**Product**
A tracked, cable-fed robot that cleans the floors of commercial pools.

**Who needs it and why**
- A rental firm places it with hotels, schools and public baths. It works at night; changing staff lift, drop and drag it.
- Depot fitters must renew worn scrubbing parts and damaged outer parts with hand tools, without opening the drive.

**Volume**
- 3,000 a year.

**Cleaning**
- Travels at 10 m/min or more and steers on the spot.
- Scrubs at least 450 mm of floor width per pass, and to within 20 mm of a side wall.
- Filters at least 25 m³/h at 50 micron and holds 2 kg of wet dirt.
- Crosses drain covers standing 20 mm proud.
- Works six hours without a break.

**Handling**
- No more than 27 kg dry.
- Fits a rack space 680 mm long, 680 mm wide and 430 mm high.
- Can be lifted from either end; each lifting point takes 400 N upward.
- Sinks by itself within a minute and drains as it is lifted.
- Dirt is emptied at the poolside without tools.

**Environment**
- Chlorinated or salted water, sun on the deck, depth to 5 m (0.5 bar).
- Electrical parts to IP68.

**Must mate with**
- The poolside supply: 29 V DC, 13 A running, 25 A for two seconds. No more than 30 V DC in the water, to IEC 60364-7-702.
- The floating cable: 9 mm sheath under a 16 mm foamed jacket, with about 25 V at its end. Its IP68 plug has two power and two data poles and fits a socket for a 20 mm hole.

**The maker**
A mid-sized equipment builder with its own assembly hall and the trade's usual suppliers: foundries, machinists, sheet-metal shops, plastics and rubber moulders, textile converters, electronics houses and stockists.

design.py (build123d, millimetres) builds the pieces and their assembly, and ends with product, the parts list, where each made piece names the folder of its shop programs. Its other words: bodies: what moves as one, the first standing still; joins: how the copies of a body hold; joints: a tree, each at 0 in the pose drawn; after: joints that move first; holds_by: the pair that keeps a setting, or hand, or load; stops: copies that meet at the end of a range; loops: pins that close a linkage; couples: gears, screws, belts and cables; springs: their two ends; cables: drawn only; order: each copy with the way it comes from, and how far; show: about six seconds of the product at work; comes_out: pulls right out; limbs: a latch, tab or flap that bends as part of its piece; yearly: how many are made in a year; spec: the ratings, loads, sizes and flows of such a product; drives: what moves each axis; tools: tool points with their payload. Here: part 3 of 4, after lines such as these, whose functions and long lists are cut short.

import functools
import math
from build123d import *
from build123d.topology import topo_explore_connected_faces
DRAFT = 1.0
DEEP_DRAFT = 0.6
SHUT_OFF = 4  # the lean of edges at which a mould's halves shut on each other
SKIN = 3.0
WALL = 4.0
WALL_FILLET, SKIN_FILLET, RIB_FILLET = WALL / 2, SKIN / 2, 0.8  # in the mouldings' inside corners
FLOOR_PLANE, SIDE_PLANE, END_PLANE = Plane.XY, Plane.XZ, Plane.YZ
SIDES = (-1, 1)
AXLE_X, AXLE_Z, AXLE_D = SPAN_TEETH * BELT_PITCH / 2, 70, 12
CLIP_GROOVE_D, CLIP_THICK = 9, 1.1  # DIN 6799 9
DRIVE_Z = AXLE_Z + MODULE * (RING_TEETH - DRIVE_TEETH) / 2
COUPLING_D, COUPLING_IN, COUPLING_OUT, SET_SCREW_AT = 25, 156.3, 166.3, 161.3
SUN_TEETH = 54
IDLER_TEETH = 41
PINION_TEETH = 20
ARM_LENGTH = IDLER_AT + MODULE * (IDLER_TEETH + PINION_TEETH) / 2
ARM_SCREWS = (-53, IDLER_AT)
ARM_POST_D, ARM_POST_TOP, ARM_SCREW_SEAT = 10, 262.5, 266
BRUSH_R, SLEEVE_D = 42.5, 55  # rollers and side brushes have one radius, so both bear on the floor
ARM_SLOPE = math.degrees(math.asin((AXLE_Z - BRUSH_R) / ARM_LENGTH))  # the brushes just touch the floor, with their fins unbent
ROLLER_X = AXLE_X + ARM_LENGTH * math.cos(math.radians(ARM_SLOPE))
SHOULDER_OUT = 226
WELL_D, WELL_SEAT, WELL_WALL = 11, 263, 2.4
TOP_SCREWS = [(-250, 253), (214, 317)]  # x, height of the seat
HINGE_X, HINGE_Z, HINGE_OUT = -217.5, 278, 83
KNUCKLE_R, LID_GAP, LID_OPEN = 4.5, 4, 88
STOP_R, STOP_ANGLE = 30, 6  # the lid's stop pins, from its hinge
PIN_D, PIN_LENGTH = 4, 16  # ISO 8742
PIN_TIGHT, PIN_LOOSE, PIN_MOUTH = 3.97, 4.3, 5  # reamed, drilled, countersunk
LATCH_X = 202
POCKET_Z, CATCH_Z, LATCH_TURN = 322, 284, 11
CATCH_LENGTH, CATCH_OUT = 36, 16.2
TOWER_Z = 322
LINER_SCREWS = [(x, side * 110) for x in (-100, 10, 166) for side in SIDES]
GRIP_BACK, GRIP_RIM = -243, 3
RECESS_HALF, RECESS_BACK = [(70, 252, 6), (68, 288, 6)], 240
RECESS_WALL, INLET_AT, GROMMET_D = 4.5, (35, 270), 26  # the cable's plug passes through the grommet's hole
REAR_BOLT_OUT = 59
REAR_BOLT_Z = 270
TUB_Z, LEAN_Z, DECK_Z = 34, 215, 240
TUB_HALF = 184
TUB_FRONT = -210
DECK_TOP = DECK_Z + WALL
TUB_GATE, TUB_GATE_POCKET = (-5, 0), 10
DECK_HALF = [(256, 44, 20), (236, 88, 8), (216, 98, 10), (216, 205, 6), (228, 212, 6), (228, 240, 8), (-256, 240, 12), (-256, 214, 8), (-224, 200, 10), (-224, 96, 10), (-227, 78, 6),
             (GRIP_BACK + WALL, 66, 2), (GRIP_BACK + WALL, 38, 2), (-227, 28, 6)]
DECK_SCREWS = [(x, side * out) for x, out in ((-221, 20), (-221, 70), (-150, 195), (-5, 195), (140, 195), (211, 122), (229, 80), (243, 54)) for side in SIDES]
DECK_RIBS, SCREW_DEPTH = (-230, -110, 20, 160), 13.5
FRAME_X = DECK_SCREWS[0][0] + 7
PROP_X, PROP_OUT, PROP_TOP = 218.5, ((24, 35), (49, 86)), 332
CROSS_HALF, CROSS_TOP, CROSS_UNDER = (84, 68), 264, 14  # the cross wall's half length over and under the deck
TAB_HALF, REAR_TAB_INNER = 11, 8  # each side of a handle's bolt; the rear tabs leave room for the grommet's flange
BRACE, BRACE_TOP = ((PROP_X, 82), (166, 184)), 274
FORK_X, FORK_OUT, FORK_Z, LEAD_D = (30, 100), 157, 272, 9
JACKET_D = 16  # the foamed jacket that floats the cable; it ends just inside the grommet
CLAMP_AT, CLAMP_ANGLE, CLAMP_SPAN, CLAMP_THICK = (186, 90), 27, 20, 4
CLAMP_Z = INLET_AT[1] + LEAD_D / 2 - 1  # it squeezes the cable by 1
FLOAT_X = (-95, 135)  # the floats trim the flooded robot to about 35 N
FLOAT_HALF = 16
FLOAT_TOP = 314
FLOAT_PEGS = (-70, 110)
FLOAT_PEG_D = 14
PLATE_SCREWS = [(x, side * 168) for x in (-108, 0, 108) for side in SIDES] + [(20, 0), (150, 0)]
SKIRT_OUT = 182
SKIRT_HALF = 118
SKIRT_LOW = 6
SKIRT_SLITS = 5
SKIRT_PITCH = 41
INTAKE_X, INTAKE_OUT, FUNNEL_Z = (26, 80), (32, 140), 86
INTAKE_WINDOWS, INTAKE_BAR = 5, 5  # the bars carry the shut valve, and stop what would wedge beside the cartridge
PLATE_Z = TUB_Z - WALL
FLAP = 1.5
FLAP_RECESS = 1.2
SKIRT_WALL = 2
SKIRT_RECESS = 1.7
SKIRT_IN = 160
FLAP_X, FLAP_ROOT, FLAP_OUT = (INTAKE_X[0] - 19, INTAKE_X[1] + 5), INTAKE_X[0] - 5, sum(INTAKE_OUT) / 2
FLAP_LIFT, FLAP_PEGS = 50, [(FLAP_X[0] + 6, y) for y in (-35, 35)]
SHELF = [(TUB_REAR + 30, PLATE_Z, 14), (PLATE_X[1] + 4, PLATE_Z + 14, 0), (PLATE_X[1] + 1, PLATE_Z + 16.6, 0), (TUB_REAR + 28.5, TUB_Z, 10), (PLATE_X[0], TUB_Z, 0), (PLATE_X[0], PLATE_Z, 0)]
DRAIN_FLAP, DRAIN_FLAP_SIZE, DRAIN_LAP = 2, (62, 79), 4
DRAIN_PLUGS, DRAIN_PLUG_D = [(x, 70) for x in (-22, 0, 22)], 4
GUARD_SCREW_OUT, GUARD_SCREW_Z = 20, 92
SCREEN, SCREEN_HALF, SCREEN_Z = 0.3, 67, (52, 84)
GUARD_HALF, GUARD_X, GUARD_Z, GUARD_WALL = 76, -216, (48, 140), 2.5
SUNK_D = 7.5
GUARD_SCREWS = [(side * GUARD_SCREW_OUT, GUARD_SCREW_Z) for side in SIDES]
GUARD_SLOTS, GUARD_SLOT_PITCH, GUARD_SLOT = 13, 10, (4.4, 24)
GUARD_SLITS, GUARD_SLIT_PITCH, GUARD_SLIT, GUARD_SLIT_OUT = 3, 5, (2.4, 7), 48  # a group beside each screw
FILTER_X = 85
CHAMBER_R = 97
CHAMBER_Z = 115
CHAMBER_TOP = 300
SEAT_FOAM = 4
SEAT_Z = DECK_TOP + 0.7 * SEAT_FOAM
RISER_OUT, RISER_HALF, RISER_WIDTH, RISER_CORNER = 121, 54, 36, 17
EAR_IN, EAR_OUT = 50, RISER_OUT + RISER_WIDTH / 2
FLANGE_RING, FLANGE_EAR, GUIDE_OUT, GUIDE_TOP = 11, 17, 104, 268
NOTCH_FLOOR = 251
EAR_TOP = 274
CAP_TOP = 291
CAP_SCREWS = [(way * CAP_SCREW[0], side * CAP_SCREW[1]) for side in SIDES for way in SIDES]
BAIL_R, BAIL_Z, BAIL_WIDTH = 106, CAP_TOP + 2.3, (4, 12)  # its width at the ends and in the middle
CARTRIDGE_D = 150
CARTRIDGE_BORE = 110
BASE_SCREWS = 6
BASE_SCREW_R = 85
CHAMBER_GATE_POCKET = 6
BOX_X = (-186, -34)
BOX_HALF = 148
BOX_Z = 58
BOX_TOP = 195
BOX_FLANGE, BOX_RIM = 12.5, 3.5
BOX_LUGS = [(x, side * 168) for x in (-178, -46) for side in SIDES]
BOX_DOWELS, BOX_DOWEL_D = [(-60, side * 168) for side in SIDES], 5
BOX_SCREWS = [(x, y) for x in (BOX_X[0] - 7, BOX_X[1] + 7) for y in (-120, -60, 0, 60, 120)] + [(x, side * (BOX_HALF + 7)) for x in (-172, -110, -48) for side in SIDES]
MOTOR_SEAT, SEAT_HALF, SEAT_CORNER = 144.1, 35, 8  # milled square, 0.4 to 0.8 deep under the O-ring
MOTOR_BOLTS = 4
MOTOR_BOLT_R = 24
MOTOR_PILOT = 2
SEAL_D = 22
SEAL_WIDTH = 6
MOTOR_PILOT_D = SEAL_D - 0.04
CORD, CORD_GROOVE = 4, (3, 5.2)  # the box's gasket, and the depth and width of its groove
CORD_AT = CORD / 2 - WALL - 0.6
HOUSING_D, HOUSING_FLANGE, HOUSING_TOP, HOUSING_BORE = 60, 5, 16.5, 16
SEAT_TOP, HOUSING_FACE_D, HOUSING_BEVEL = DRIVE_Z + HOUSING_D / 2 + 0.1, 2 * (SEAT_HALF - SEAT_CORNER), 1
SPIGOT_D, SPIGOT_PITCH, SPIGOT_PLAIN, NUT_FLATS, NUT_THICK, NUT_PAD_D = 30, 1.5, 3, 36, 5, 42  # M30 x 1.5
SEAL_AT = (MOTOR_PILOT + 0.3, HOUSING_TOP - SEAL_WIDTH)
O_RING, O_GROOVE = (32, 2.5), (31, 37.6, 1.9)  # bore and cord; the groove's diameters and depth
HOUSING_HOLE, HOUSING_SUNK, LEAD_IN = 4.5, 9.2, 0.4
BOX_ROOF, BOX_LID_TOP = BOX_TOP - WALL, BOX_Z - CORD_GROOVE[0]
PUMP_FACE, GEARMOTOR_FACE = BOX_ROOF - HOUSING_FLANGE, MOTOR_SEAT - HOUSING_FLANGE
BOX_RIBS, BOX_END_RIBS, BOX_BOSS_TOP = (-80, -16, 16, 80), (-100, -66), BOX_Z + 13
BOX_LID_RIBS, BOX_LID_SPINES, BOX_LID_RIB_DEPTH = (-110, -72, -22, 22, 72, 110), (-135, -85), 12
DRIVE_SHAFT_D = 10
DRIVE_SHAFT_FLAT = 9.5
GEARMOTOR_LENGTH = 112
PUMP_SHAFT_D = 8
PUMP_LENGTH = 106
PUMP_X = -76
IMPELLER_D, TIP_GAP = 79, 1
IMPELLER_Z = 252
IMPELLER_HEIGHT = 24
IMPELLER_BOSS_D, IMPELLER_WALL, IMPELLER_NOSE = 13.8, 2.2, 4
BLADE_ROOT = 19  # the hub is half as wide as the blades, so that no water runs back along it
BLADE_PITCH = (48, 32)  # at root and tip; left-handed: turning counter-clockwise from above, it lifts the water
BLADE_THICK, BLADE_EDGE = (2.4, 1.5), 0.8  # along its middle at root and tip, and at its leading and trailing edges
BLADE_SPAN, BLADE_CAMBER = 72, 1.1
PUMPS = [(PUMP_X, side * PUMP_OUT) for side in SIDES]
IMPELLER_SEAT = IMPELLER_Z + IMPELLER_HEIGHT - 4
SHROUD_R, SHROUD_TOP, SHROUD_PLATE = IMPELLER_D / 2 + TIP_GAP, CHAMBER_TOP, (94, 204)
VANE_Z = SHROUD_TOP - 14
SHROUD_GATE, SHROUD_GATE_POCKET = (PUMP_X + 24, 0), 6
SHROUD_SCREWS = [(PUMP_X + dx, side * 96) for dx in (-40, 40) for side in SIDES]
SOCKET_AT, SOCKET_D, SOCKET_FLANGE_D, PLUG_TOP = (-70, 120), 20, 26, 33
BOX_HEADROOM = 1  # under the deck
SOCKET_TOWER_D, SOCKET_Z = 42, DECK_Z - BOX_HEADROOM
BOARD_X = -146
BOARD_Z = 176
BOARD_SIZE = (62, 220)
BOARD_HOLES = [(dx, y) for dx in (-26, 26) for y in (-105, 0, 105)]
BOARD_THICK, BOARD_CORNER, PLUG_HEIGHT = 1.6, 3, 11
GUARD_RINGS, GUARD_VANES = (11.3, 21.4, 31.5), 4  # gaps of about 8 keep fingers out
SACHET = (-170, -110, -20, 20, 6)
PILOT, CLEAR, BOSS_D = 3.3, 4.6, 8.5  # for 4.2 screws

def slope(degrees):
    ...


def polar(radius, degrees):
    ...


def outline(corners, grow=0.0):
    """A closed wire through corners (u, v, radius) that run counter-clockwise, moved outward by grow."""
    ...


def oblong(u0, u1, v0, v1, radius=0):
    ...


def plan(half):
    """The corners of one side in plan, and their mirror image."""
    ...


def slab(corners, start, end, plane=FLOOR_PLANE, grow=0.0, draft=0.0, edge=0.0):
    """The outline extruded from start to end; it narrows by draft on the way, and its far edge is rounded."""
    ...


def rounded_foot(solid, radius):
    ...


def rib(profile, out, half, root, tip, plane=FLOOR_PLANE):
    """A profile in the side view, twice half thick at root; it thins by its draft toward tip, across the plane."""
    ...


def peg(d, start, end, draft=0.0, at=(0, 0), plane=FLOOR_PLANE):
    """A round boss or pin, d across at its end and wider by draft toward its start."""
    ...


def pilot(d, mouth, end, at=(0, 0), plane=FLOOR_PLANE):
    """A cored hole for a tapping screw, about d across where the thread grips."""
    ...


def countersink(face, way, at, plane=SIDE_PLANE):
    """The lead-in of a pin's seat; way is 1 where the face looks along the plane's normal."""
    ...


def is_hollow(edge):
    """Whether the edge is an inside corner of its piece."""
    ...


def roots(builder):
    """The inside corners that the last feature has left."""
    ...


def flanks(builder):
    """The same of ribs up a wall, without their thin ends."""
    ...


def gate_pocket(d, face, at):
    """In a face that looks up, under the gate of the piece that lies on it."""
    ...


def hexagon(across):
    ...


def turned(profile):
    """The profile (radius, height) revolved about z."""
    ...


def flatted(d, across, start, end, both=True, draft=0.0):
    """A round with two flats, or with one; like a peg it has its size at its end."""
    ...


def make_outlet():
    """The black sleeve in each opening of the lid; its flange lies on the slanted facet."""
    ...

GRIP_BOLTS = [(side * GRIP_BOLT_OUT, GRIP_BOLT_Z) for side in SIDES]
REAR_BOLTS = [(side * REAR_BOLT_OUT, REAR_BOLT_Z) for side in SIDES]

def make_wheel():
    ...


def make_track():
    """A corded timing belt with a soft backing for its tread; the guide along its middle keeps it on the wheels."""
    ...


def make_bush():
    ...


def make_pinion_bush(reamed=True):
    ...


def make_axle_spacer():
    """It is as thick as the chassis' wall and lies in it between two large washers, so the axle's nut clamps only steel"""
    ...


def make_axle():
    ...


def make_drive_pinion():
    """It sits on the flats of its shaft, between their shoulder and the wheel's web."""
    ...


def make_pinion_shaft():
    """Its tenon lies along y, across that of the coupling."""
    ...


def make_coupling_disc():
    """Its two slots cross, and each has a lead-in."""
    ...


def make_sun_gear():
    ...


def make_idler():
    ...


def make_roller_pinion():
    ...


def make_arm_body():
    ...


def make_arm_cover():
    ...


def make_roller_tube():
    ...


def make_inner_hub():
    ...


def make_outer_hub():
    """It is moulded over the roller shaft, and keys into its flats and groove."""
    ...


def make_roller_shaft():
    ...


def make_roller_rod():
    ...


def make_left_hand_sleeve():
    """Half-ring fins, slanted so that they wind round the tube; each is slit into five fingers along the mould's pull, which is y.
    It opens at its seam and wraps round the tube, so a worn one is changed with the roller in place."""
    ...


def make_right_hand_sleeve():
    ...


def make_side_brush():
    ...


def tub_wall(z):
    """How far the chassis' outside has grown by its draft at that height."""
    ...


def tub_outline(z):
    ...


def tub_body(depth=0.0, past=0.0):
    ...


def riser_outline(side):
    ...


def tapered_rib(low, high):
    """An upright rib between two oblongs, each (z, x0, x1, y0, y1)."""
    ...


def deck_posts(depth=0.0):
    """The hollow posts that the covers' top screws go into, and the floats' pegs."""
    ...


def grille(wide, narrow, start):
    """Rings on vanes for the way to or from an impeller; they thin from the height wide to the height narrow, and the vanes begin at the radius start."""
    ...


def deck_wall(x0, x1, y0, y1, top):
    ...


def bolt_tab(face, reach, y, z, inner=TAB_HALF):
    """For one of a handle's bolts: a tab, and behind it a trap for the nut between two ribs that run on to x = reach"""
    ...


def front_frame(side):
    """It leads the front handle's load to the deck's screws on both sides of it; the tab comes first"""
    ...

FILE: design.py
def rear_frame(side):
    """A cross wall over and under the deck leads the rear handle's and the catch's loads to the deck's screws, and props the cover's rear strip"""
    start, end = (Vector(x, side * out) for x, out in BRACE)
    front_x, back_x, thin, thick = LATCH_X - 5.5, RECESS_BACK - RECESS_WALL - 3, 1.5, 1.8
    steps = ((thin, -1), (thin, CATCH_OUT + 4), (thick, PROP_OUT[0][0] - 1), (thick, CROSS_HALF[0]))
    cross = [(PROP_X + way * half, side * out, 0) for way in (1, -1) for half, out in steps[::way]][::side]
    cheek = [(front_x - 0.5, DECK_TOP - 1, 0), (back_x, DECK_TOP - 1, 0), (back_x - 0.4, CROSS_TOP, 0), (PROP_X + 1, CATCH_Z + 6, 0), (front_x, CATCH_Z + 6, 4)]
    return [*bolt_tab(RECESS_BACK - RECESS_WALL, PROP_X, side * REAR_BOLT_OUT, REAR_BOLT_Z, REAR_TAB_INNER), rib(cheek, -side * CATCH_OUT, 1.95, DECK_TOP - 1, CATCH_Z + 7),
            *(deck_wall(PROP_X - thick, PROP_X + thick, side * inner, side * outer, PROP_TOP) for inner, outer in PROP_OUT), slab(cross, DECK_TOP - 1, CROSS_TOP, draft=DEEP_DRAFT),
            slab(oblong(PROP_X - 1.4, PROP_X + 1.4, -side, side * (CROSS_HALF[1] - 2)), DECK_Z + 1, DECK_Z - CROSS_UNDER, draft=DRAFT),
            Plane(start, end - start, (0, 0, 1)) * deck_wall(0, (end - start).length, -1.6, 1.6, BRACE_TOP)]


def filter_guides(side):
    """They stand on both sides of the filter's ear, so that it goes down only with its ports over the risers"""
    edge = RISER_HALF + FLANGE_EAR + 0.4
    profile = [(edge, DECK_TOP - 1), (edge + 14, DECK_TOP - 1), (edge + 10, GUIDE_TOP), (edge + 7, GUIDE_TOP), (edge + 0.15, SEAT_Z + SKIN + 2)]
    return [rib([(FILTER_X + way * x, z, 0) for x, z in profile[::way]], side * GUIDE_OUT, 1.6, DECK_TOP - 1, GUIDE_TOP + 1) for way in SIDES]


CLAMP = Pos(*CLAMP_AT) * Rot(0, 0, CLAMP_ANGLE)
CLAMP_SCREWS = [(way * CLAMP_SPAN / 2, 0) for way in SIDES]


def cable_saddle():
    bosses = [peg(BOSS_D, DECK_TOP - 1, CLAMP_Z, DEEP_DRAFT, at) for at in CLAMP_SCREWS]
    return CLAMP * (deck_wall(-CLAMP_SPAN / 2, CLAMP_SPAN / 2, -1.8, 1.8, INLET_AT[1] - LEAD_D / 2) + bosses - [pilot(PILOT, CLAMP_Z, DECK_TOP, at) for at in CLAMP_SCREWS])


def cable_fork(x):
    return slab(oblong(x - 1.6, x + 1.6, FORK_OUT - 8.5, FORK_OUT + 8.5), DECK_TOP - 1, FORK_Z + 8, draft=DRAFT) - slab(
        oblong(x - 3, x + 3, FORK_OUT - LEAD_D / 2, FORK_OUT + LEAD_D / 2), FORK_Z - LEAD_D / 2, FORK_Z + 9, draft=-DRAFT)


STOP_X, STOP_Z = HINGE_X + polar(STOP_R, STOP_ANGLE)[0], HINGE_Z + polar(STOP_R, STOP_ANGLE)[1]
DECK_PINS = [((HINGE_X, HINGE_Z), HINGE_OUT + 1.95), ((STOP_X, STOP_Z), HINGE_OUT + 1.9), ((LATCH_X, CATCH_Z), CATCH_OUT + 1.5)]  # each with the face where it goes in

HANDLE_TABS = [(GRIP_BACK + WALL, 1, GRIP_BOLTS), (RECESS_BACK - RECESS_WALL, -1, REAR_BOLTS)]  # face, the way to the nuts, bolts


def make_deck(drilled=True):
    nose_x, nose_z = TOP_SCREWS[0]
    lug = [(HINGE_X - 6, DECK_TOP - 1, 0), (HINGE_X + 90, DECK_TOP - 1, 0), (HINGE_X + 89.8, DECK_TOP + 3, 0), (STOP_X + 6, STOP_Z + 6, 5), (STOP_X - 6, STOP_Z + 6, 5),
           (HINGE_X + 10, HINGE_Z + KNUCKLE_R, 0), (HINGE_X - KNUCKLE_R + 0.1, HINGE_Z + KNUCKLE_R, 4)]
    rim = tub_wall(DECK_Z) - WALL - 0.3
    tabs, *frames = zip(*(front_frame(side) + rear_frame(side) + filter_guides(side) for side in SIDES))
    at_wall = lambda edge: edge.length > 2 * WALL and abs(edge.center().Y) > 2 * CATCH_OUT and min(abs(edge.center().X - x) for x in (FRAME_X, PROP_X)) < SKIN
    with BuildPart() as deck:
        add(slab(plan(DECK_HALF), DECK_Z, DECK_TOP, draft=DRAFT))
        add([*(wall for pair in frames for wall in pair), *(cable_fork(x) for x in FORK_X), cable_saddle()])
        corners = deck.edges().filter_by_position(Axis.Z, DECK_TOP - 0.1, PROP_TOP)
        fillet(corners.filter_by(lambda edge: edge.center().Z < DECK_TOP + 0.1 or at_wall(edge)).filter_by(is_hollow), RIB_FILLET)  # the nuts' traps stay square
        add([rib(lug, side * HINGE_OUT, 2.3, DECK_TOP - 1, STOP_Z + 7) for side in SIDES])
        fillet(roots(deck), RIB_FILLET)
        add([*tabs, *deck_posts()])
        add(slab(tub_outline(DECK_Z), DECK_Z, DECK_Z - 4, grow=rim, draft=5) - slab(tub_outline(DECK_Z), DECK_Z, DECK_Z - 4, grow=rim - SKIN, draft=-DRAFT))
        for side in SIDES:
            add([peg(BOSS_D, DECK_Z + 1, end, DRAFT, (nose_x, side * SHOULDER_OUT)) for end in (nose_z - WELL_WALL, DECK_Z - 6)])
            add([slab(oblong(x - 1.3, x + 1.3, side * 200, side * 237), DECK_Z, DECK_Z - 6, draft=DRAFT) for x in DECK_RIBS])
        add([peg(BOSS_D, DECK_Z, DECK_Z - 11, DRAFT, at) for at in SHROUD_SCREWS])
        add([*deck_posts(SKIN), gate_pocket(SHROUD_GATE_POCKET, DECK_TOP, SHROUD_GATE)], mode=Mode.SUBTRACT)
        add(peg(2 * CHAMBER_R + 2, DECK_Z - 5, DECK_TOP + 1, -DRAFT, (FILTER_X, 0)), mode=Mode.SUBTRACT)
        add(slab(oblong(FILTER_X - RISER_HALF, FILTER_X + RISER_HALF, -EAR_OUT, EAR_OUT, RISER_CORNER), DECK_TOP + 1, DECK_Z - 1, grow=SKIN + 0.4, draft=DRAFT), mode=Mode.SUBTRACT)
        add([peg(2 * SHROUD_R + 1, DECK_Z - 1, DECK_TOP + 1, 20, at) for at in PUMPS] + [peg(SOCKET_FLANGE_D + 2, DECK_Z - 1, DECK_TOP + 1, 10, SOCKET_AT)], mode=Mode.SUBTRACT)
        with Locations(*PUMPS):
            add(grille(DECK_TOP, DECK_Z, GUARD_RINGS[0]))
        add([peg(CLEAR, DECK_TOP, DECK_Z, DRAFT, at) for at in DECK_SCREWS] + [pilot(PILOT, DECK_TOP, DECK_Z - 11, at) for at in SHROUD_SCREWS], mode=Mode.SUBTRACT)
        add([pilot(PILOT, z - WELL_WALL, z - 20, (x, side * SHOULDER_OUT)) for x, z in TOP_SCREWS for side in SIDES], mode=Mode.SUBTRACT)
        if drilled:
            add([peg(PIN_TIGHT, side * (out + 1), side * (out - 5), 0, at, SIDE_PLANE) + countersink(side * out, side, at) for at, out in DECK_PINS for side in SIDES], mode=Mode.SUBTRACT)
            add([peg(5.5, face - way, face + way * (WALL + 1), 0, at, END_PLANE) for face, way, bolts in HANDLE_TABS for at in bolts], mode=Mode.SUBTRACT)
    return deck.part


def make_float():
    """Closed-cell foam, the same on both sides; it stands on the deck's pegs."""
    with BuildPart() as block:
        with BuildSketch(Plane.XY.offset(DECK_TOP)):
            with Locations((sum(FLOAT_X) / 2, 0)):
                RectangleRounded(FLOAT_X[1] - FLOAT_X[0], 2 * FLOAT_HALF, 10)
        extrude(amount=FLOAT_TOP - DECK_TOP, taper=DRAFT)
        fillet(block.faces().sort_by(Axis.Z)[-1].edges(), 6)
        add([peg(FLOAT_PEG_D, DECK_TOP, DECK_TOP + 34, DEEP_DRAFT, (x, 0)) for x in FLOAT_PEGS], mode=Mode.SUBTRACT)
    return block.part


def tub_room():
    """Where the shelf gives way to the chassis' bulge."""
    return Pos(0.5, 0, 0.01) * tub_body() & slab(oblong(180, 260, -120, 120), TUB_Z - 5, TUB_Z + 30)


def make_intake_plate():
    """It shuts the funnels from below, traps the valves and skirts, and ends in a shelf behind the chassis."""
    pitch = (INTAKE_OUT[1] - INTAKE_OUT[0] + INTAKE_BAR) / INTAKE_WINDOWS
    windows = [INTAKE_OUT[0] + k * pitch for k in range(INTAKE_WINDOWS)]
    with BuildPart() as plate:
        add(slab(SHELF, -SKIRT_OUT + 3, SKIRT_OUT - 3, SIDE_PLANE))
        add([tub_room(), gate_pocket(TUB_GATE_POCKET, TUB_Z, TUB_GATE)], mode=Mode.SUBTRACT)
        for side in SIDES:
            add(slab(oblong(FLAP_X[0] - 0.3, FLAP_X[1] + 1, side * (INTAKE_OUT[0] - 5.3), side * (INTAKE_OUT[1] + 5.3), 3), TUB_Z - FLAP_RECESS, TUB_Z + 1), mode=Mode.SUBTRACT)
            add(slab(oblong(-SKIRT_HALF - 5, SKIRT_HALF + 0.3, side * (SKIRT_IN - 0.3), side * 200), TUB_Z - SKIRT_RECESS, TUB_Z + 1), mode=Mode.SUBTRACT)
            add([slab(oblong(*INTAKE_X, side * out, side * (out + pitch - INTAKE_BAR), 4), TUB_Z, PLATE_Z - 1, draft=-20) for out in windows], mode=Mode.SUBTRACT)
        add([peg(4, PLATE_Z + 1, TUB_Z, 0, (x, y + side * FLAP_OUT)) for x, y in FLAP_PEGS for side in SIDES])
        with Locations(*PLATE_SCREWS):
            Hole(CLEAR / 2)
    return plate.part


def make_intake_valve():
    with BuildPart() as flap:
        with BuildSketch():
            with Locations((sum(FLAP_X) / 2, 0)):
                RectangleRounded(FLAP_X[1] - FLAP_X[0], INTAKE_OUT[1] - INTAKE_OUT[0] + 10, 3)
            with Locations(*FLAP_PEGS):
                Circle(2, mode=Mode.SUBTRACT)
        extrude(amount=FLAP)
    return flap.part


def make_skirt():
    """An angle of soft plastic, slit into fingers; drawn for the right side, and turned for the left."""
    top = TUB_Z - SKIRT_RECESS + SKIRT_WALL
    section = [(SKIRT_IN, top - SKIRT_WALL, 0), (SKIRT_OUT - 2.4, top - SKIRT_WALL, 0), (SKIRT_OUT - 2, SKIRT_LOW, 0), (SKIRT_OUT - 0.4, SKIRT_LOW, 0), (SKIRT_OUT, top, 0), (SKIRT_IN, top, 0)]
    with BuildPart() as skirt:
        add(slab(section, -SKIRT_HALF, SKIRT_HALF, END_PLANE))
        with Locations((0, SKIRT_OUT, SKIRT_LOW)):
            with GridLocations(SKIRT_PITCH, 1, SKIRT_SLITS, 1):
                add(slab(oblong(-1.1, 1.1, -5, 5), -1, PLATE_Z - SKIRT_LOW - 1, draft=0.7), mode=Mode.SUBTRACT)
        with Locations(*((x, y, top) for x, y in PLATE_SCREWS if y > 0)):
            Hole(CLEAR / 2, SKIRT_WALL + 1)
    return skirt.part


def make_drain_flap():
    """It lies on the outside of the wall, z = 0, where suction holds it shut, and hangs on three plugs that are pushed through"""
    r, (wide, high) = DRAIN_PLUG_D / 2, DRAIN_FLAP_SIZE
    with BuildPart() as flap:
        with BuildSketch():
            with Locations((0, high / 2 - DRAIN_LAP)):
                RectangleRounded(wide, high, 4)
        extrude(amount=DRAIN_FLAP)
        with Locations(*DRAIN_PLUGS):
            add(turned([(0, 0), (0, -WALL - 4), (r - 0.8, -WALL - 4), (r + 0.6, -WALL - 0.6), (r + 0.6, -WALL), (r, -WALL), (r, 0)]))
    return flap.part


def make_flood_screen():
    """Polyester mesh of 100 micron, so that no dirt is drawn in through the flood ports"""
    with BuildPart() as screen:
        with BuildSketch():
            RectangleRounded(2 * SCREEN_HALF, SCREEN_Z[1] - SCREEN_Z[0], 3)
        extrude(amount=SCREEN)
    return screen.part


GUARD_OUTLINE = oblong(-GUARD_HALF, GUARD_HALF, *GUARD_Z, 6)
GUARD_RIM = TUB_FRONT - tub_wall(GUARD_Z[1]) - 0.05


def make_drain_guard():
    inside = GUARD_X + GUARD_WALL
    with BuildPart() as guard:
        add(slab(GUARD_OUTLINE, GUARD_RIM, GUARD_X, END_PLANE, draft=DRAFT, edge=3))
        add(slab(GUARD_OUTLINE, GUARD_RIM, inside, END_PLANE, -GUARD_WALL, DRAFT), mode=Mode.SUBTRACT)
        add([peg(13, GUARD_X + 1, GUARD_RIM, DRAFT, at, END_PLANE) - peg(BOSS_D + 0.4, GUARD_RIM + 1, inside, DRAFT, at, END_PLANE) for at in GUARD_SCREWS])
        with BuildSketch(END_PLANE.offset(GUARD_X - 1)):
            with Locations((0, sum(SCREEN_Z) / 2)), GridLocations(GUARD_SLOT_PITCH, 1, GUARD_SLOTS, 1):
                RectangleRounded(*GUARD_SLOT, 2)
            with Locations(*((side * GUARD_SLIT_OUT, GUARD_SCREW_Z - 2) for side in SIDES)), GridLocations(GUARD_SLIT_PITCH, 1, GUARD_SLITS, 1):
                RectangleRounded(*GUARD_SLIT, 1)
        extrude(amount=GUARD_WALL + 1.5, taper=DRAFT, mode=Mode.SUBTRACT)
        add([peg(CLEAR, GUARD_X - 1, GUARD_RIM, 0, at, END_PLANE) + peg(SUNK_D - 4, GUARD_X, GUARD_X + 2, 45, at, END_PLANE) for at in GUARD_SCREWS], mode=Mode.SUBTRACT)
    return guard.part


# ---------------------------------------------------------------- filter; built about its own axis


def seat_outline(hole_r, ring, ear):
    """The chamber's flange and its gasket: a ring with two ears, each with its riser's port; ring and ear are their margins."""
    with BuildSketch() as seat:
        Circle(CHAMBER_R + ring)
        RectangleRounded(2 * (RISER_HALF + ear), 2 * (EAR_OUT + min(ear, 8)), RISER_CORNER + ear + 2)
        Circle(hole_r, mode=Mode.SUBTRACT)
        with Locations((0, RISER_OUT), (0, -RISER_OUT)):
            RectangleRounded(2 * RISER_HALF, RISER_WIDTH, RISER_CORNER, mode=Mode.SUBTRACT)
    return seat.sketch


def make_seat_gasket():
    with BuildPart() as gasket:
        extrude(seat_outline(CHAMBER_R + 1, 6, 6.5), amount=SEAT_FOAM)
    return gasket.part


def ear_outline(side):
    return oblong(-RISER_HALF - 0.5, RISER_HALF + 0.5, side * EAR_IN, side * (EAR_OUT + 0.5), RISER_CORNER)


def chamber_room(depth=0.0):
    """The chamber's inside, or depth further into its wall."""
    return peg(2 * (CHAMBER_R - SKIN + depth - (SEAT_Z - CHAMBER_Z - SKIN) * slope(DEEP_DRAFT)), CHAMBER_TOP + 1, CHAMBER_Z + SKIN - depth, DEEP_DRAFT)


BASE_SCREW_AT = [polar(BASE_SCREW_R, 360 * k / BASE_SCREWS) for k in range(BASE_SCREWS)]


def make_filter_chamber(drilled=True):
    upper = peg(2 * CHAMBER_R + 0.6, SEAT_Z, CHAMBER_TOP, DEEP_DRAFT)
    with BuildPart() as ducts:
        add([slab(ear_outline(side), SEAT_Z + SKIN, CHAMBER_TOP, draft=-DEEP_DRAFT) for side in SIDES])
        add(upper, mode=Mode.SUBTRACT)
        fillet(ducts.edges().filter_by_position(Axis.Z, SEAT_Z, CHAMBER_TOP - 1).filter_by(lambda edge: edge in ducts.edges(Select.NEW) or edge.center().Z < NOTCH_FLOOR), RIB_FILLET)
        add([Pos(-FILTER_X, 0) * slab(riser_outline(side), SEAT_Z - 1, SEAT_Z + 2 * SKIN) for side in SIDES])
    with BuildPart() as chamber:
        extrude(Pos(0, 0, SEAT_Z) * seat_outline(60, FLANGE_RING, FLANGE_EAR), amount=SKIN)
        add([upper, peg(2 * (CHAMBER_R - (SEAT_Z - CHAMBER_Z) * slope(DEEP_DRAFT)), SEAT_Z, CHAMBER_Z, DEEP_DRAFT)])
        add([slab(ear_outline(side), SEAT_Z, EAR_TOP, grow=3.4, draft=DEEP_DRAFT) for side in SIDES])
        fillet(chamber.edges().filter_by_position(Axis.Z, SEAT_Z - 0.1, EAR_TOP - 1).filter_by(lambda edge: edge.length > SKIN + 1).filter_by(is_hollow), SKIN_FILLET)
        add([peg(BOSS_D, SEAT_Z + 1, EAR_TOP, DEEP_DRAFT, at) for at in CAP_SCREWS])
        fillet(roots(chamber), RIB_FILLET)
        add([slab(oblong(way * (BAIL_R - 6), way * (BAIL_R - 2.2), -6, 6), SEAT_Z + 1, BAIL_Z + 5, draft=0.5) for way in SIDES])
        add([rounded_foot(chamber_room(), SKIN_FILLET), ducts.part], mode=Mode.SUBTRACT)
        add([peg(BOSS_D, CHAMBER_Z + 1, CHAMBER_Z + 15, DRAFT, at) for at in BASE_SCREW_AT])
        fillet(roots(chamber), RIB_FILLET)
        add(slab(oblong(-RISER_HALF + 3, RISER_HALF - 3, -102, 102), NOTCH_FLOOR, CHAMBER_TOP + 1, draft=-DEEP_DRAFT), mode=Mode.SUBTRACT)
        add(peg(CARTRIDGE_D + 4, CHAMBER_Z - 1, CHAMBER_Z + 5), mode=Mode.SUBTRACT)
        add([pilot(PILOT, CHAMBER_Z, CHAMBER_Z + 15, at) for at in BASE_SCREW_AT] + [pilot(PILOT, EAR_TOP, SEAT_Z + SKIN, at) for at in CAP_SCREWS], mode=Mode.SUBTRACT)
        if drilled:
            add(peg(PIN_TIGHT, -BAIL_R, BAIL_R, 0, (0, BAIL_Z), END_PLANE), mode=Mode.SUBTRACT)
    return chamber.part


def ear_roof(depth=0.0):
    return slab(ear_outline(1), EAR_TOP, CAP_TOP - depth, grow=3.1 - depth, draft=SHUT_OFF, edge=9 - depth)


def make_ear_cap():
    """It roofs an ear and fills the notch in the chamber's wall up to the rim."""
    outside = 2 * (CHAMBER_R + 0.6)
    tongue = slab(oblong(-RISER_HALF + 3, RISER_HALF - 3, EAR_IN, 110), CAP_TOP - SKIN, CHAMBER_TOP, draft=DRAFT)
    with BuildPart() as cap:
        add(ear_roof())
        add([slab(oblong(x - math.copysign(9, x), x + math.copysign(5.5, x), y - 5.5, y + 5.5, 4), EAR_TOP, EAR_TOP + SKIN) for x, y in CAP_SCREWS if y > 0])
        add(ear_roof(SKIN), mode=Mode.SUBTRACT)
        add(peg(outside, EAR_TOP - 1, CAP_TOP + 1, DRAFT), mode=Mode.SUBTRACT)
        add(tongue & turned([(CHAMBER_R - 2.5, CAP_TOP - SKIN), (CHAMBER_R + 2, CAP_TOP - SKIN), (CHAMBER_R + 0.4, CHAMBER_TOP), (CHAMBER_R - 2.2, CHAMBER_TOP)]))
        fillet(cap.edges().filter_by(is_hollow).sort_by(SortBy.LENGTH)[-1], RIB_FILLET)
        add([peg(CLEAR, EAR_TOP - 1, EAR_TOP + 4, 0, at) for at in CAP_SCREWS if at[1] > 0], mode=Mode.SUBTRACT)
    return cap.part


def make_bail(drilled=True):
    inner, outer, crown = BAIL_R - BAIL_WIDTH[0] / 2, BAIL_R + BAIL_WIDTH[0] / 2, BAIL_R - BAIL_WIDTH[0] / 2 + BAIL_WIDTH[1]
    with BuildPart() as bail:
        with BuildSketch():
            Ellipse(outer, crown)
            Circle(inner, mode=Mode.SUBTRACT)
            split(bisect_by=Plane.XZ, keep=Keep.BOTTOM)
        extrude(amount=BAIL_Z - CAP_TOP, both=True)
        fillet([edge for edge in bail.edges() if edge.length > BAIL_R], 1.2)
        add(peg(9, -BAIL_R - 3, BAIL_R + 3, 0, (0, 0), END_PLANE) & turned([(BAIL_R + way * (2.15 - abs(z) / 40), z) for way in (1, -1) for z in (-5 * way, 0, 5 * way)]))
        if drilled:
            add(peg(PIN_LOOSE, -BAIL_R - 3, BAIL_R + 3, 0, (0, 0), END_PLANE), mode=Mode.SUBTRACT)
    return bail.part


def make_base_ring():
    bore = CARTRIDGE_BORE / 2
    with BuildPart() as ring:
        with BuildSketch(Plane.XZ):
            Polygon((bore - 3.4, CHAMBER_Z - SKIN), (CHAMBER_R - 1.5, CHAMBER_Z - SKIN), (CHAMBER_R - 1.6, CHAMBER_Z), (bore - 0.2, CHAMBER_Z), (bore - 0.4, CHAMBER_Z + 8),
                    (bore - 1.2, CHAMBER_Z + 10), (bore - 3.1, CHAMBER_Z + 10), align=None)
        revolve(axis=Axis.Z)
        with PolarLocations(BASE_SCREW_R, BASE_SCREWS):
            Hole(CLEAR / 2)
        with PolarLocations(BASE_SCREW_R, BASE_SCREWS, 90):  # so it fits the chamber's two gates in any turn
            add(gate_pocket(CHAMBER_GATE_POCKET, CHAMBER_Z, (0, 0)), mode=Mode.SUBTRACT)
    return ring.part


def make_cartridge():
    pleats, cap = 60, 11
    with BuildPart() as cartridge:
        with BuildSketch(Plane.XY.offset(CHAMBER_Z + cap)):
            Polygon(*(polar(CARTRIDGE_D / 2 - 2 - 16 * (k % 2), 180 * k / pleats) for k in range(2 * pleats)), align=None)
        extrude(amount=CHAMBER_TOP - CHAMBER_Z - 2 * cap)
        add([peg(CARTRIDGE_D, CHAMBER_Z, CHAMBER_Z + cap), peg(CARTRIDGE_D, CHAMBER_TOP - cap, CHAMBER_TOP)])
        add(peg(CARTRIDGE_BORE, CHAMBER_Z, CHAMBER_TOP), mode=Mode.SUBTRACT)
    return cartridge.part


# ---------------------------------------------------------------- motor unit and pumps

BOX_OUTLINE = oblong(*BOX_X, -BOX_HALF, BOX_HALF, 8)
BOLT_CIRCLE = [polar(MOTOR_BOLT_R, 45 + 360 * k / MOTOR_BOLTS) for k in range(MOTOR_BOLTS)]
CLOCK_HOLE = (MOTOR_BOLT_R, 0)  # a peg of the roof stands in it, against the pump's torque


def box_body(depth=0.0, past=0.0):
    return slab(BOX_OUTLINE, BOX_Z - past, BOX_TOP - depth, grow=-depth + past * slope(DEEP_DRAFT), draft=DEEP_DRAFT, edge=5.5 - depth)


def end_wall(side):
    return Plane((-AXLE_X, 0, DRIVE_Z), (0, 0, 1), (0, side, 0))


def housing_hole(face):
    """Through the wall, whose outside is at that height, for the seal housing."""
    return peg(SPIGOT_D + 0.15, face + 0.5, face - WALL - 1.5, DEEP_DRAFT)


def motor_stops(side):
    """Two ribs inside each end wall, which end on the gearmotor's square flange and take its torque."""
    levels = ((SEAT_TOP, 1.1, 13), (BOX_ROOF + 1, 1.65, 14))
    return [tapered_rib(*((z, x - half, x + half, side * (MOTOR_SEAT - deep), side * MOTOR_SEAT) for z, half, deep in levels)) for x in (-AXLE_X - 22, -AXLE_X + 22)]


def socket_tower(depth=0.0):
    """It brings the socket up through the deck, where a hand reaches the plug."""
    return peg(SOCKET_TOWER_D - 2 * depth, BOX_ROOF - depth, SOCKET_Z - depth, DRAFT, SOCKET_AT)


def socket_hole():
    return peg(SOCKET_D + 0.3, SOCKET_Z + 1, SOCKET_Z - WALL - 1, DRAFT, SOCKET_AT)


def box_ribs():
    """Up each wall, against the 0.5 bar outside at 5 m."""
    levels = ((BOX_Z + WALL - 1, 11.8, 1.75), (BOX_TOP - 2, 10.5, 0.55))
    ribs = [tapered_rib(*((z, x - way * 3, x + way * deep, y - half, y + half) for z, deep, half in levels)) for y in BOX_RIBS for x, way in zip(BOX_X, SIDES)]
    return ribs + [tapered_rib(*((z, x - half, x + half, side * (BOX_HALF - 3), side * (BOX_HALF + deep)) for z, deep, half in levels)) for x in BOX_END_RIBS for side in SIDES]


def roof_ribs():
    """They also stop the deck when suction bows it."""
    return [slab(oblong(BOX_X[0] + 2, BOX_X[1] - 2, y - 1.6, y + 1.6), BOX_ROOF - 1, DECK_Z - BOX_HEADROOM, draft=DEEP_DRAFT) for y in BOX_RIBS]


def make_motor_box(milled=True):
    face, flange = MOTOR_SEAT + WALL, BOX_Z + WALL
    with BuildPart() as room:
        add([box_body(WALL, 1), socket_tower(WALL)])
        fillet(room.faces().sort_by(Axis.Z)[-1].edges(), WALL_FILLET)
        add(motor_stops(-1) + motor_stops(1), mode=Mode.SUBTRACT)
        fillet(room.edges(Select.NEW).filter_by(lambda edge: edge.length > 2 * WALL), RIB_FILLET)
        add([peg(6.5, BOX_TOP, BOARD_Z + BOARD_THICK, DRAFT, (BOARD_X + dx, y)) - pilot(2.3, BOARD_Z + BOARD_THICK, BOX_ROOF, (BOARD_X + dx, y)) for dx, y in BOARD_HOLES], mode=Mode.SUBTRACT)
        add([peg(HOUSING_HOLE - 0.6, BOX_ROOF + 1, BOX_ROOF - 3, 3, (x + CLOCK_HOLE[0], y)) for x, y in PUMPS], mode=Mode.SUBTRACT)
    with BuildPart() as box:
        add(box_body())
        add([socket_tower(), slab(BOX_OUTLINE, BOX_Z, BOX_Z + BOX_RIM, grow=BOX_FLANGE, draft=DRAFT)])
        fillet(roots(box), SKIN_FILLET)
        add(box_ribs())
        fillet(flanks(box), RIB_FILLET)
        add(roof_ribs())
        fillet(roots(box), RIB_FILLET)
        add([slab(oblong(x - 7 - 14 * (x > -AXLE_X), x + 7, math.copysign(BOX_HALF, y), y + math.copysign(7, y), 5), BOX_Z, flange, draft=DRAFT) for x, y in BOX_LUGS])
        add([peg(BOSS_D, BOX_Z + 1, BOX_BOSS_TOP, DRAFT, at) for at in BOX_SCREWS])
        add([peg(NUT_PAD_D, side * (face - 2), side * face, 5, (-AXLE_X, DRIVE_Z), SIDE_PLANE) for side in SIDES])
        add(room.part, mode=Mode.SUBTRACT)
        add([end_wall(side) * housing_hole(face) for side in SIDES] + [Pos(*at) * housing_hole(BOX_TOP) for at in PUMPS], mode=Mode.SUBTRACT)
        add(socket_hole(), mode=Mode.SUBTRACT)
        add([pilot(PILOT, BOX_Z, BOX_BOSS_TOP, at) for at in BOX_SCREWS] + [peg(CLEAR + 1, flange, BOX_Z, DRAFT, at) for at in BOX_LUGS], mode=Mode.SUBTRACT)
        half = BOX_DOWEL_D / 2 + 0.08
        add([slab(oblong(x - half, x + half, y - half - long, y + half + long, half - 0.05), BOX_Z, flange, draft=-DRAFT) for (x, y), long in zip(BOX_DOWELS, (0, 0.8))], mode=Mode.SUBTRACT)
        if milled:
            add(slab(oblong(-AXLE_X - SEAT_HALF, -AXLE_X + SEAT_HALF, -MOTOR_SEAT, MOTOR_SEAT, SEAT_CORNER), BOX_Z, SEAT_TOP), mode=Mode.SUBTRACT)
    return box.part

def make_seal_housing():
    """It is screwed to the motor's face, z = 0, and goes through the wall from inside, so motor and screws stay dry. Its nut draws the flange hard against the wall:
    the groove alone sets the O-ring's squeeze. Two seals, with grease between them, stop on its land; it also leads the motor's heat to the water."""
    r, seat, land = SPIGOT_D / 2, SEAL_D / 2, HOUSING_BORE / 2
    with BuildPart() as housing:
        with BuildSketch(Plane.XZ):
            Polygon((seat + LEAD_IN, 0), (HOUSING_D / 2, 0), (HOUSING_D / 2, HOUSING_FLANGE - HOUSING_BEVEL), (HOUSING_FACE_D / 2, HOUSING_FLANGE),
                    (r, HOUSING_FLANGE), (r, HOUSING_TOP - 1), (r - 1, HOUSING_TOP), (seat + LEAD_IN, HOUSING_TOP),
                    (seat, HOUSING_TOP - LEAD_IN), (seat, SEAL_AT[1]), (land, SEAL_AT[1]), (land, SEAL_AT[0] + SEAL_WIDTH), (seat, SEAL_AT[0] + SEAL_WIDTH), (seat, LEAD_IN), align=None)
            with Locations((O_GROOVE[0] / 2, HOUSING_FLANGE - O_GROOVE[2])):
                Rectangle((O_GROOVE[1] - O_GROOVE[0]) / 2, O_GROOVE[2], align=Align.MIN, mode=Mode.SUBTRACT)
        revolve(axis=Axis.Z)
        with Locations((0, 0, HOUSING_FLANGE)):
            with Locations(*BOLT_CIRCLE):
                CounterSinkHole(HOUSING_HOLE / 2, HOUSING_SUNK / 2, HOUSING_FLANGE + 1, 90)
            with Locations(CLOCK_HOLE):
                Hole(HOUSING_HOLE / 2, HOUSING_FLANGE + 1)
    return housing.part


def make_box_lid():
    """The gasket's groove lies between its spigot and a rim, which is screwed hard against the box."""
    low, rim = BOX_LID_TOP - WALL, CORD_AT - CORD / 2 + CORD_GROOVE[1]
    with BuildPart() as lid:
        add(slab(BOX_OUTLINE, BOX_LID_TOP, low, grow=BOX_FLANGE, draft=DRAFT))
        add([slab(oblong(BOX_X[0] - 8, BOX_X[1] + 8, y - 1.6, y + 1.6), low + 1, low - BOX_LID_RIB_DEPTH, draft=DRAFT) for y in BOX_LID_RIBS])
        add([slab(oblong(x - 1.6, x + 1.6, -BOX_HALF, BOX_HALF), low + 1, low - BOX_LID_RIB_DEPTH, draft=DRAFT) for x in BOX_LID_SPINES])
        add(slab(BOX_OUTLINE, BOX_LID_TOP - 1, BOX_Z + 4, grow=-WALL - 0.3, draft=5) - slab(BOX_OUTLINE, BOX_LID_TOP - 1, BOX_Z + 4, grow=-WALL - 3.3, draft=-DRAFT))
        add(slab(oblong(*SACHET), BOX_LID_TOP - 1, BOX_Z + 5, grow=2.4, draft=DRAFT) - slab(oblong(*SACHET), BOX_LID_TOP - 1, BOX_Z + 5, grow=-0.1, draft=-DEEP_DRAFT))
        add(slab(BOX_OUTLINE, BOX_LID_TOP - 1, BOX_Z, grow=rim + SKIN, draft=DRAFT) - slab(BOX_OUTLINE, BOX_LID_TOP - 1, BOX_Z, grow=rim, draft=-DRAFT))
        add([peg(9, BOX_LID_TOP - 1, BOX_Z, DRAFT, at) for at in BOX_SCREWS])
        with Locations(*BOX_SCREWS):
            Hole(CLEAR / 2)
    return lid.part


def make_box_gasket():
    """A round cord of 50 Shore A, moulded to the box's outline and stretched over the lid's spigot; its groove squeezes it by 25 %."""
    path = outline(BOX_OUTLINE, CORD_AT)
    with BuildPart() as gasket:
        with BuildSketch(Plane(path @ 0, (0, 0, 1), path % 0)):
            Circle(CORD / 2)
        sweep(path=path)
    return gasket.part


def wound(section, span):
    """A loft over span degrees through section(angle), a polygon (radius, z) for each angle."""
    angles = [(k - 2) * span / 4 for k in range(5)]
    return Solid.make_loft([Wire.make_polygon([(*polar(r, a), z) for r, z in section(a)]) for a in angles])


def blade_z(radius, angle, face=0):
    """The height of a blade's middle, or of its upper face (1) or its lower one (-1). The blade is twisted and cambered, and thins toward both edges."""
    share, belly = (radius - BLADE_ROOT) / (IMPELLER_D / 2 - BLADE_ROOT), 1 - (2 * angle / BLADE_SPAN) ** 2
    pitch, thick = (root + share * (tip - root) for root, tip in (BLADE_PITCH, BLADE_THICK))
    return IMPELLER_Z + IMPELLER_HEIGHT / 2 - angle / 360 * pitch - belly * BLADE_CAMBER + face * (BLADE_EDGE + belly * (thick - BLADE_EDGE)) / 2


def blade():
    """One of the impeller's blades, with its root: the hub has draft both ways from the blade."""
    low, high, tip, root = IMPELLER_Z + IMPELLER_NOSE + 0.5, IMPELLER_SEAT - 0.5, IMPELLER_D / 2, BLADE_ROOT

    def section(a):
        z, faces = blade_z(root, a), [(r, blade_z(r, a, face)) for r, face in ((root, -1), (tip, -1), (tip, 1), (root, 1))]
        return [(root - 1.5, low), (root - (z - low) / 80, low), *faces, (root - (high - z) / 80, high), (root - 1.5, high)]

    return wound(section, BLADE_SPAN)


def make_impeller():
    """The hub is a cup round the shaft's boss"""
    rim, floor, lean = BLADE_ROOT - 0.5, IMPELLER_Z + IMPELLER_WALL, (IMPELLER_SEAT - IMPELLER_Z) * slope(DEEP_DRAFT)
    inside = rim - IMPELLER_WALL - lean
    with BuildPart() as impeller:
        with BuildSketch(Plane.XZ):
            make_face(outline([(0, IMPELLER_Z, 0), (rim, IMPELLER_Z, IMPELLER_NOSE), (rim - lean, IMPELLER_SEAT, 0), (inside + lean, IMPELLER_SEAT, 0),
                               (inside, floor, IMPELLER_NOSE - IMPELLER_WALL), (0, floor, 0)]).edges())
        revolve(axis=Axis.Z)
        add(peg(IMPELLER_BOSS_D, IMPELLER_Z + 1, IMPELLER_Z + IMPELLER_HEIGHT, DEEP_DRAFT))
        fillet(roots(impeller), RIB_FILLET)
        with PolarLocations(0, 3):
            add(blade())
        add([flatted(PUMP_SHAFT_D + 0.05, PUMP_SHAFT_D - 0.95, IMPELLER_Z, IMPELLER_SEAT, False, DEEP_DRAFT), peg(4.3, IMPELLER_SEAT, IMPELLER_SEAT + 5, DEEP_DRAFT)], mode=Mode.SUBTRACT)
    return impeller.part


def make_impeller_cover():
    """Both shrouds on one plate; the vanes and rings on top straighten the flow and keep fingers out."""
    with BuildPart() as shroud:
        with BuildSketch(Plane.XZ):
            Polygon((SHROUD_R + 1, DECK_TOP), (SHROUD_R + 4, DECK_TOP), (SHROUD_R + 3.2, SHROUD_TOP), (SHROUD_R + 0.1, SHROUD_TOP), (SHROUD_R - 0.15, VANE_Z), (SHROUD_R + 0.25, DECK_TOP + 4), align=None)
        revolve(axis=Axis.Z)
        add([peg(5, VANE_Z, SHROUD_TOP - 3, DRAFT), *grille(VANE_Z, SHROUD_TOP - 3, 0.1)])
    with BuildPart() as cover:
        with BuildSketch(Plane.XY.offset(DECK_TOP)):
            with Locations((PUMP_X, 0)):
                RectangleRounded(*SHROUD_PLATE, 6)
            for spots, d in ((PUMPS, 2 * SHROUD_R + 4), (SHROUD_SCREWS, CLEAR), ([SOCKET_AT], SOCKET_TOWER_D + 4)):
                with Locations(*spots):
                    Circle(d / 2, mode=Mode.SUBTRACT)
        extrude(amount=SKIN)
        with Locations(*PUMPS):
            add(shroud.part)
        fillet(roots(cover), SKIN_FILLET)
    return cover.part


def make_board():
    with BuildPart() as board:
        with BuildSketch():
            RectangleRounded(*BOARD_SIZE, BOARD_CORNER)
            with Locations(*BOARD_HOLES):
                Circle(1.6, mode=Mode.SUBTRACT)
        extrude(amount=BOARD_THICK)
    return board.part


# ---------------------------------------------------------------- bought parts

def tapped_face(depth=8):
    return [peg(4, 0, -depth, 0, at) for at in BOLT_CIRCLE]


def make_gearmotor():
    """Its mounting face is z = 0."""
    with BuildPart() as motor:
        with BuildSketch():
            RectangleRounded(HOUSING_D, HOUSING_D, 5)
        extrude(amount=-8)
        add([peg(56, -8, -44), peg(52, -44, -106), peg(30, -106, -GEARMOTOR_LENGTH)])
        add(peg(MOTOR_PILOT_D, 0, MOTOR_PILOT))
        add(tapped_face() + [peg(DRIVE_SHAFT_D + 0.1, MOTOR_PILOT, -14)], mode=Mode.SUBTRACT)
    return motor.part


def make_gearmotor_shaft():
    end = COUPLING_OUT - GEARMOTOR_FACE
    with BuildPart() as shaft:
        add(turned([(0, -13.9), (DRIVE_SHAFT_D / 2, -13.9), (DRIVE_SHAFT_D / 2, end - 0.8), (DRIVE_SHAFT_D / 2 - 0.8, end), (0, end)]))
        add(slab(oblong(-6, 6, DRIVE_SHAFT_D / 2 - 1, 6), end - DRIVE_SHAFT_FLAT, end), mode=Mode.SUBTRACT)
    return shaft.part


def make_pump_motor():
    with BuildPart() as motor:
        add([peg(63, 0, -96), peg(56, -96, -104), peg(24, -104, -109)])
        add([slab(oblong(-6, 6, way * 14, way * 33), -96, -PUMP_LENGTH) for way in SIDES])
        add(peg(MOTOR_PILOT_D, 0, MOTOR_PILOT))
        add(tapped_face() + [peg(PUMP_SHAFT_D + 0.1, MOTOR_PILOT, -14)], mode=Mode.SUBTRACT)
    return motor.part


def make_pump_shaft():
    end = IMPELLER_SEAT - PUMP_FACE
    with BuildPart() as shaft:
        add(turned([(0, -13.9), (PUMP_SHAFT_D / 2, -13.9), (PUMP_SHAFT_D / 2, end - 0.5), (PUMP_SHAFT_D / 2 - 0.5, end), (2, end), (2, end - 11), (0, end - 11)]))
        add(slab(oblong(-6, 6, PUMP_SHAFT_D / 2 - 1, 6), IMPELLER_Z - PUMP_FACE - 0.5, end), mode=Mode.SUBTRACT)
    return shaft.part


def shaft_seal(d):
    """Pressure seal with a short lip, for a DIN 3760 seat, d x 22 x 6; its rubber case is oversize, and its lips are drawn a little into the shaft."""
    r, outside = d / 2, SEAL_D / 2 + 0.12
    with BuildPart() as seal:
        add(turned([(r + 1, 0), (outside, 0), (outside, SEAL_WIDTH), (outside - 2, SEAL_WIDTH), (outside - 2, 2.5), (r + 2.5, 2.5), (r + 2, SEAL_WIDTH - 0.5), (r + 0.8, SEAL_WIDTH - 0.5),
                    (r - 0.04, 4.3), (r + 0.8, 2.8), (r - 0.04, 1.2)]))
    return seal.part


def make_drive_seal():
    return shaft_seal(DRIVE_SHAFT_D)


def make_pump_seal():
    return shaft_seal(PUMP_SHAFT_D)


def make_socket():
    """IP68 panel socket; its flange bears on z = 0, and its thread points to -z."""
    with BuildPart() as socket:
        add([peg(SOCKET_FLANGE_D, 0, 3), peg(19, 3, 14), peg(SOCKET_D, 0, -12)])
        add([peg(13, 14, 2), slab(oblong(-1, 1, 6, 8), 14, 2), peg(13, -12, -7)], mode=Mode.SUBTRACT)
    return socket.part


def thin_nut(d, flats, high):
    with BuildPart() as nut:
        with BuildSketch():
            RegularPolygon(flats / 2, 6, major_radius=False)
            Circle(d / 2, mode=Mode.SUBTRACT)
        extrude(amount=high)
    return nut.part


def make_o_ring():
    with BuildPart() as ring:
        Torus(sum(O_RING) / 2, O_RING[1] / 2)
    return ring.part


def make_plug():
    """The keyed plug on the floating cable, with its coupling ring and tapered boot."""
    with BuildPart() as plug:
        add(turned([(0, 2.2), (6.4, 2.2), (6.4, 14), (9.5, 14), (9.5, 5), (12.5, 5), (12.5, 19), (9, 21), (6, PLUG_TOP), (0, PLUG_TOP)]))
        add(slab(oblong(-0.9, 0.9, 6, 7.8), 14, 3))
    return plug.part


def make_grommet():
    bore, seat, flange = JACKET_D / 2 + 0.1, GROMMET_D / 2 + 0.1, GROMMET_D / 2 + 2.5
    with BuildPart() as grommet:
        add(turned([(bore, -2), (flange, -2), (flange, 0), (seat, 0), (seat, RECESS_WALL), (flange, RECESS_WALL), (flange, RECESS_WALL + 2), (bore, RECESS_WALL + 2)]))
    return grommet.part


def make_cable_clamp():
    with BuildPart() as bar:
        with BuildSketch():
            SlotCenterToCenter(CLAMP_SPAN, 10)
            with Locations(*CLAMP_SCREWS):
                Circle(CLEAR / 2, mode=Mode.SUBTRACT)
        extrude(amount=CLAMP_THICK)
    return bar.part


def make_desiccant():
    with BuildPart() as sachet:
        add(slab(oblong(*SACHET), 0, 9, edge=3))
    return sachet.part


def pan_screw(d, length, head_d, head, pointed):
    tip = [(0.1 * d, -length), (d / 2, 0.8 * d - length)] if pointed else [(0.38 * d, -length), (d / 2, 0.12 * d - length)]
    with BuildPart() as screw:
        add(turned([(0, -length), *tip, (d / 2, 0), (head_d / 2, 0), (head_d / 2, 0.55 * head), (0.32 * head_d, head), (0, head)]))
        with Locations((0, 0, head)):
            Box(0.5 * head_d, 0.2 * d, head, mode=Mode.SUBTRACT)
            Box(0.2 * d, 0.5 * head_d, head, mode=Mode.SUBTRACT)
    return screw.part


def tapping_screw(d, length):
    return pan_screw(d, length, 1.9 * d, 0.83 * d, True)


def make_guard_screw():
    with BuildPart() as screw:
        add(turned([(0, -12), (1.5, -12), (2, -11), (2, 2 - SUNK_D / 2), (SUNK_D / 2, 0), (0, 0)]))
        Box(4, 0.8, 2.4, mode=Mode.SUBTRACT)
        Box(0.8, 4, 2.4, mode=Mode.SUBTRACT)
    return screw.part


def make_motor_screw():
    with BuildPart() as screw:
        add(turned([(0, -12), (1.6, -12), (2, -11.6), (2, -2.48), (4.48, 0), (0, 0)]))
        add(slab(hexagon(2.5), 0, -1.8), mode=Mode.SUBTRACT)
    return screw.part


def make_set_screw():
    with BuildPart() as screw:
        add(turned([(0, -8), (1.75, -8), (2.5, -7.25), (2.5, 0), (0, 0)]))
        add(slab(hexagon(2.5), 0, -3), mode=Mode.SUBTRACT)
    return screw.part


def washer(bore, d, thick):
    with BuildPart() as ring:
        with BuildSketch():
            Circle(d / 2)
            Circle(bore / 2, mode=Mode.SUBTRACT)
        extrude(amount=thick)
    return ring.part


def lock_nut(d, flats, metal, high):
    with BuildPart() as nut:
        with BuildSketch():
            RegularPolygon(flats / 2, 6, major_radius=False)
        extrude(amount=metal)
        add(peg(0.8 * flats, metal, high, 20))
        add(peg(d, 0, high), mode=Mode.SUBTRACT)
    return nut.part


def dowel(length):
    """Grooved pin; the three ridges that bite into its seat are left off"""
    with BuildPart() as pin:
        Cylinder(PIN_D / 2, length, align=(Align.CENTER, Align.CENTER, Align.MIN))
        chamfer(pin.edges().filter_by(GeomType.CIRCLE), 0.4)
    return pin.part


def make_clip():
    with BuildPart() as clip:
        with BuildSketch():
            Circle(18.5 / 2)
            Circle(CLIP_GROOVE_D / 2, mode=Mode.SUBTRACT)
            Polygon((0, 3.8), (0, -3.8), (4, -3.8), (10, -4.2), (10, 4.2), (4, 3.8), align=None, mode=Mode.SUBTRACT)
        extrude(amount=CLIP_THICK)
    return clip.part


# ---------------------------------------------------------------- where everything sits

CORNERS = [(end, side) for end in SIDES for side in SIDES]  # front left, front right, rear left, rear right
UP, DOWN, AFT, FORE = (0, 0, 1), (0, 0, -1), (1, 0, 0), (-1, 0, 0)


def axial(x, z, side, angle=0.0, out=0.0):
    """A place on a cross axis: z points outward on that side, and x lies at angle in the side view."""
    c, s = polar(1, angle)
    return Plane((x, side * out, z), (c, 0, s), (0, side, 0)).location


def facing(at, way):
    return Plane(at, z_dir=way).location


def arm_angle(end):
    return -ARM_SLOPE if end > 0 else 180 + ARM_SLOPE


def on_arm(end, along):
    x, z = polar(along, arm_angle(end))
    return end * AXLE_X + x, AXLE_Z + z


def meshed(driver_teeth, driver_angle, count, way):
    """The angle at which a gear that lies in that direction from its driver is in mesh."""
    return way + 180 + ((way - driver_angle) * driver_teeth + 180) / count


def idler_angle(end):
    return meshed(SUN_TEETH, 0, IDLER_TEETH, arm_angle(end))


def roller(end, side, out=0.0):
    return axial(*on_arm(end, ARM_LENGTH), side, meshed(IDLER_TEETH, idler_angle(end), PINION_TEETH, arm_angle(end)), out)


def hub(end, side, angle=0.0, out=0.0):
    return axial(end * AXLE_X, AXLE_Z, side, angle, out)


def drive(side, angle=0.0, out=0.0):
    return axial(-AXLE_X, DRIVE_Z, side, angle, out)


def pinion(side, out=0.0):
    return drive(side, 90 + 90 * side, out)


def sleeve(end, side):
    """Its seam lies toward y of this place."""
    return axial(end * ROLLER_X, BRUSH_R, side, 90 + 20 * end)


def drain(x, z, side):
    c, s = polar(1, DEEP_DRAFT)
    return Plane((x, side * (TUB_HALF + tub_wall(z)), z), (-side, 0, 0), (0, side * c, -s)).location


FLIP = Rot(180, 0, 0)
SET_SCREW_TOP = DRIVE_SHAFT_D / 2 - 1 + 8
FILTER = Pos(FILTER_X, 0)
MOTOR_FACES = [*(drive(side, 0, GEARMOTOR_FACE) for side in SIDES), *(Pos(*at, PUMP_FACE) for at in PUMPS)]
SCREWS = {
    "plate": [facing((*at, PLATE_Z), DOWN) for at in PLATE_SCREWS],
    "box": [Pos(*at, BOX_Z + WALL) for at in BOX_LUGS],
    "deck": [Pos(*at, DECK_TOP) for at in DECK_SCREWS],
    "shroud": [Pos(*at, DECK_TOP + SKIN) for at in SHROUD_SCREWS],
    "clamp": [CLAMP * Pos(*at, CLAMP_Z + CLAMP_THICK) for at in CLAMP_SCREWS],
    "top": [Pos(x, side * SHOULDER_OUT, z) for side in SIDES for x, z in TOP_SCREWS],
    "liner": [facing((*at, TOWER_Z - SKIN), DOWN) for at in LINER_SCREWS],
    "cap": [FILTER * Pos(*at, EAR_TOP + SKIN) for at in CAP_SCREWS],
    "base": [FILTER * facing((*at, CHAMBER_Z - SKIN), DOWN) for at in BASE_SCREW_AT],
    **{corner: [axial(*on_arm(corner[0], along), corner[1], 30, ARM_SCREW_SEAT) for along in ARM_SCREWS] for corner in CORNERS},
}

if __name__ == "__main__":
    wheel, track, bush, axle, drive_pinion = make_wheel(), make_track(), make_bush(), make_axle(), make_drive_pinion()
    arm_body, arm_cover, sun_gear, idler, roller_pinion = make_arm_body(), make_arm_cover(), make_sun_gear(), make_idler(), make_roller_pinion()
    tube, inner_hub, outer_hub, roller_shaft, rod, side_brush = make_roller_tube(), make_inner_hub(), make_outer_hub(), make_roller_shaft(), make_roller_rod(), make_side_brush()
    left_hand, right_hand = make_left_hand_sleeve(), make_right_hand_sleeve()
    skirt, valve, foam, outlet, ear_cap, impeller = make_skirt(), make_intake_valve(), make_float(), make_outlet(), make_ear_cap(), make_impeller()
    gearmotor, gearmotor_shaft, pump_motor, pump_shaft = make_gearmotor(), make_gearmotor_shaft(), make_pump_motor(), make_pump_shaft()
    o_ring, drive_seal, pump_seal, housing_nut = make_o_ring(), make_drive_seal(), make_pump_seal(), thin_nut(SPIGOT_D, NUT_FLATS, NUT_THICK)
    pinion_shaft, pinion_bush, disc, spacer, drain_flap = make_pinion_shaft(), make_pinion_bush(), make_coupling_disc(), make_axle_spacer(), make_drain_flap()
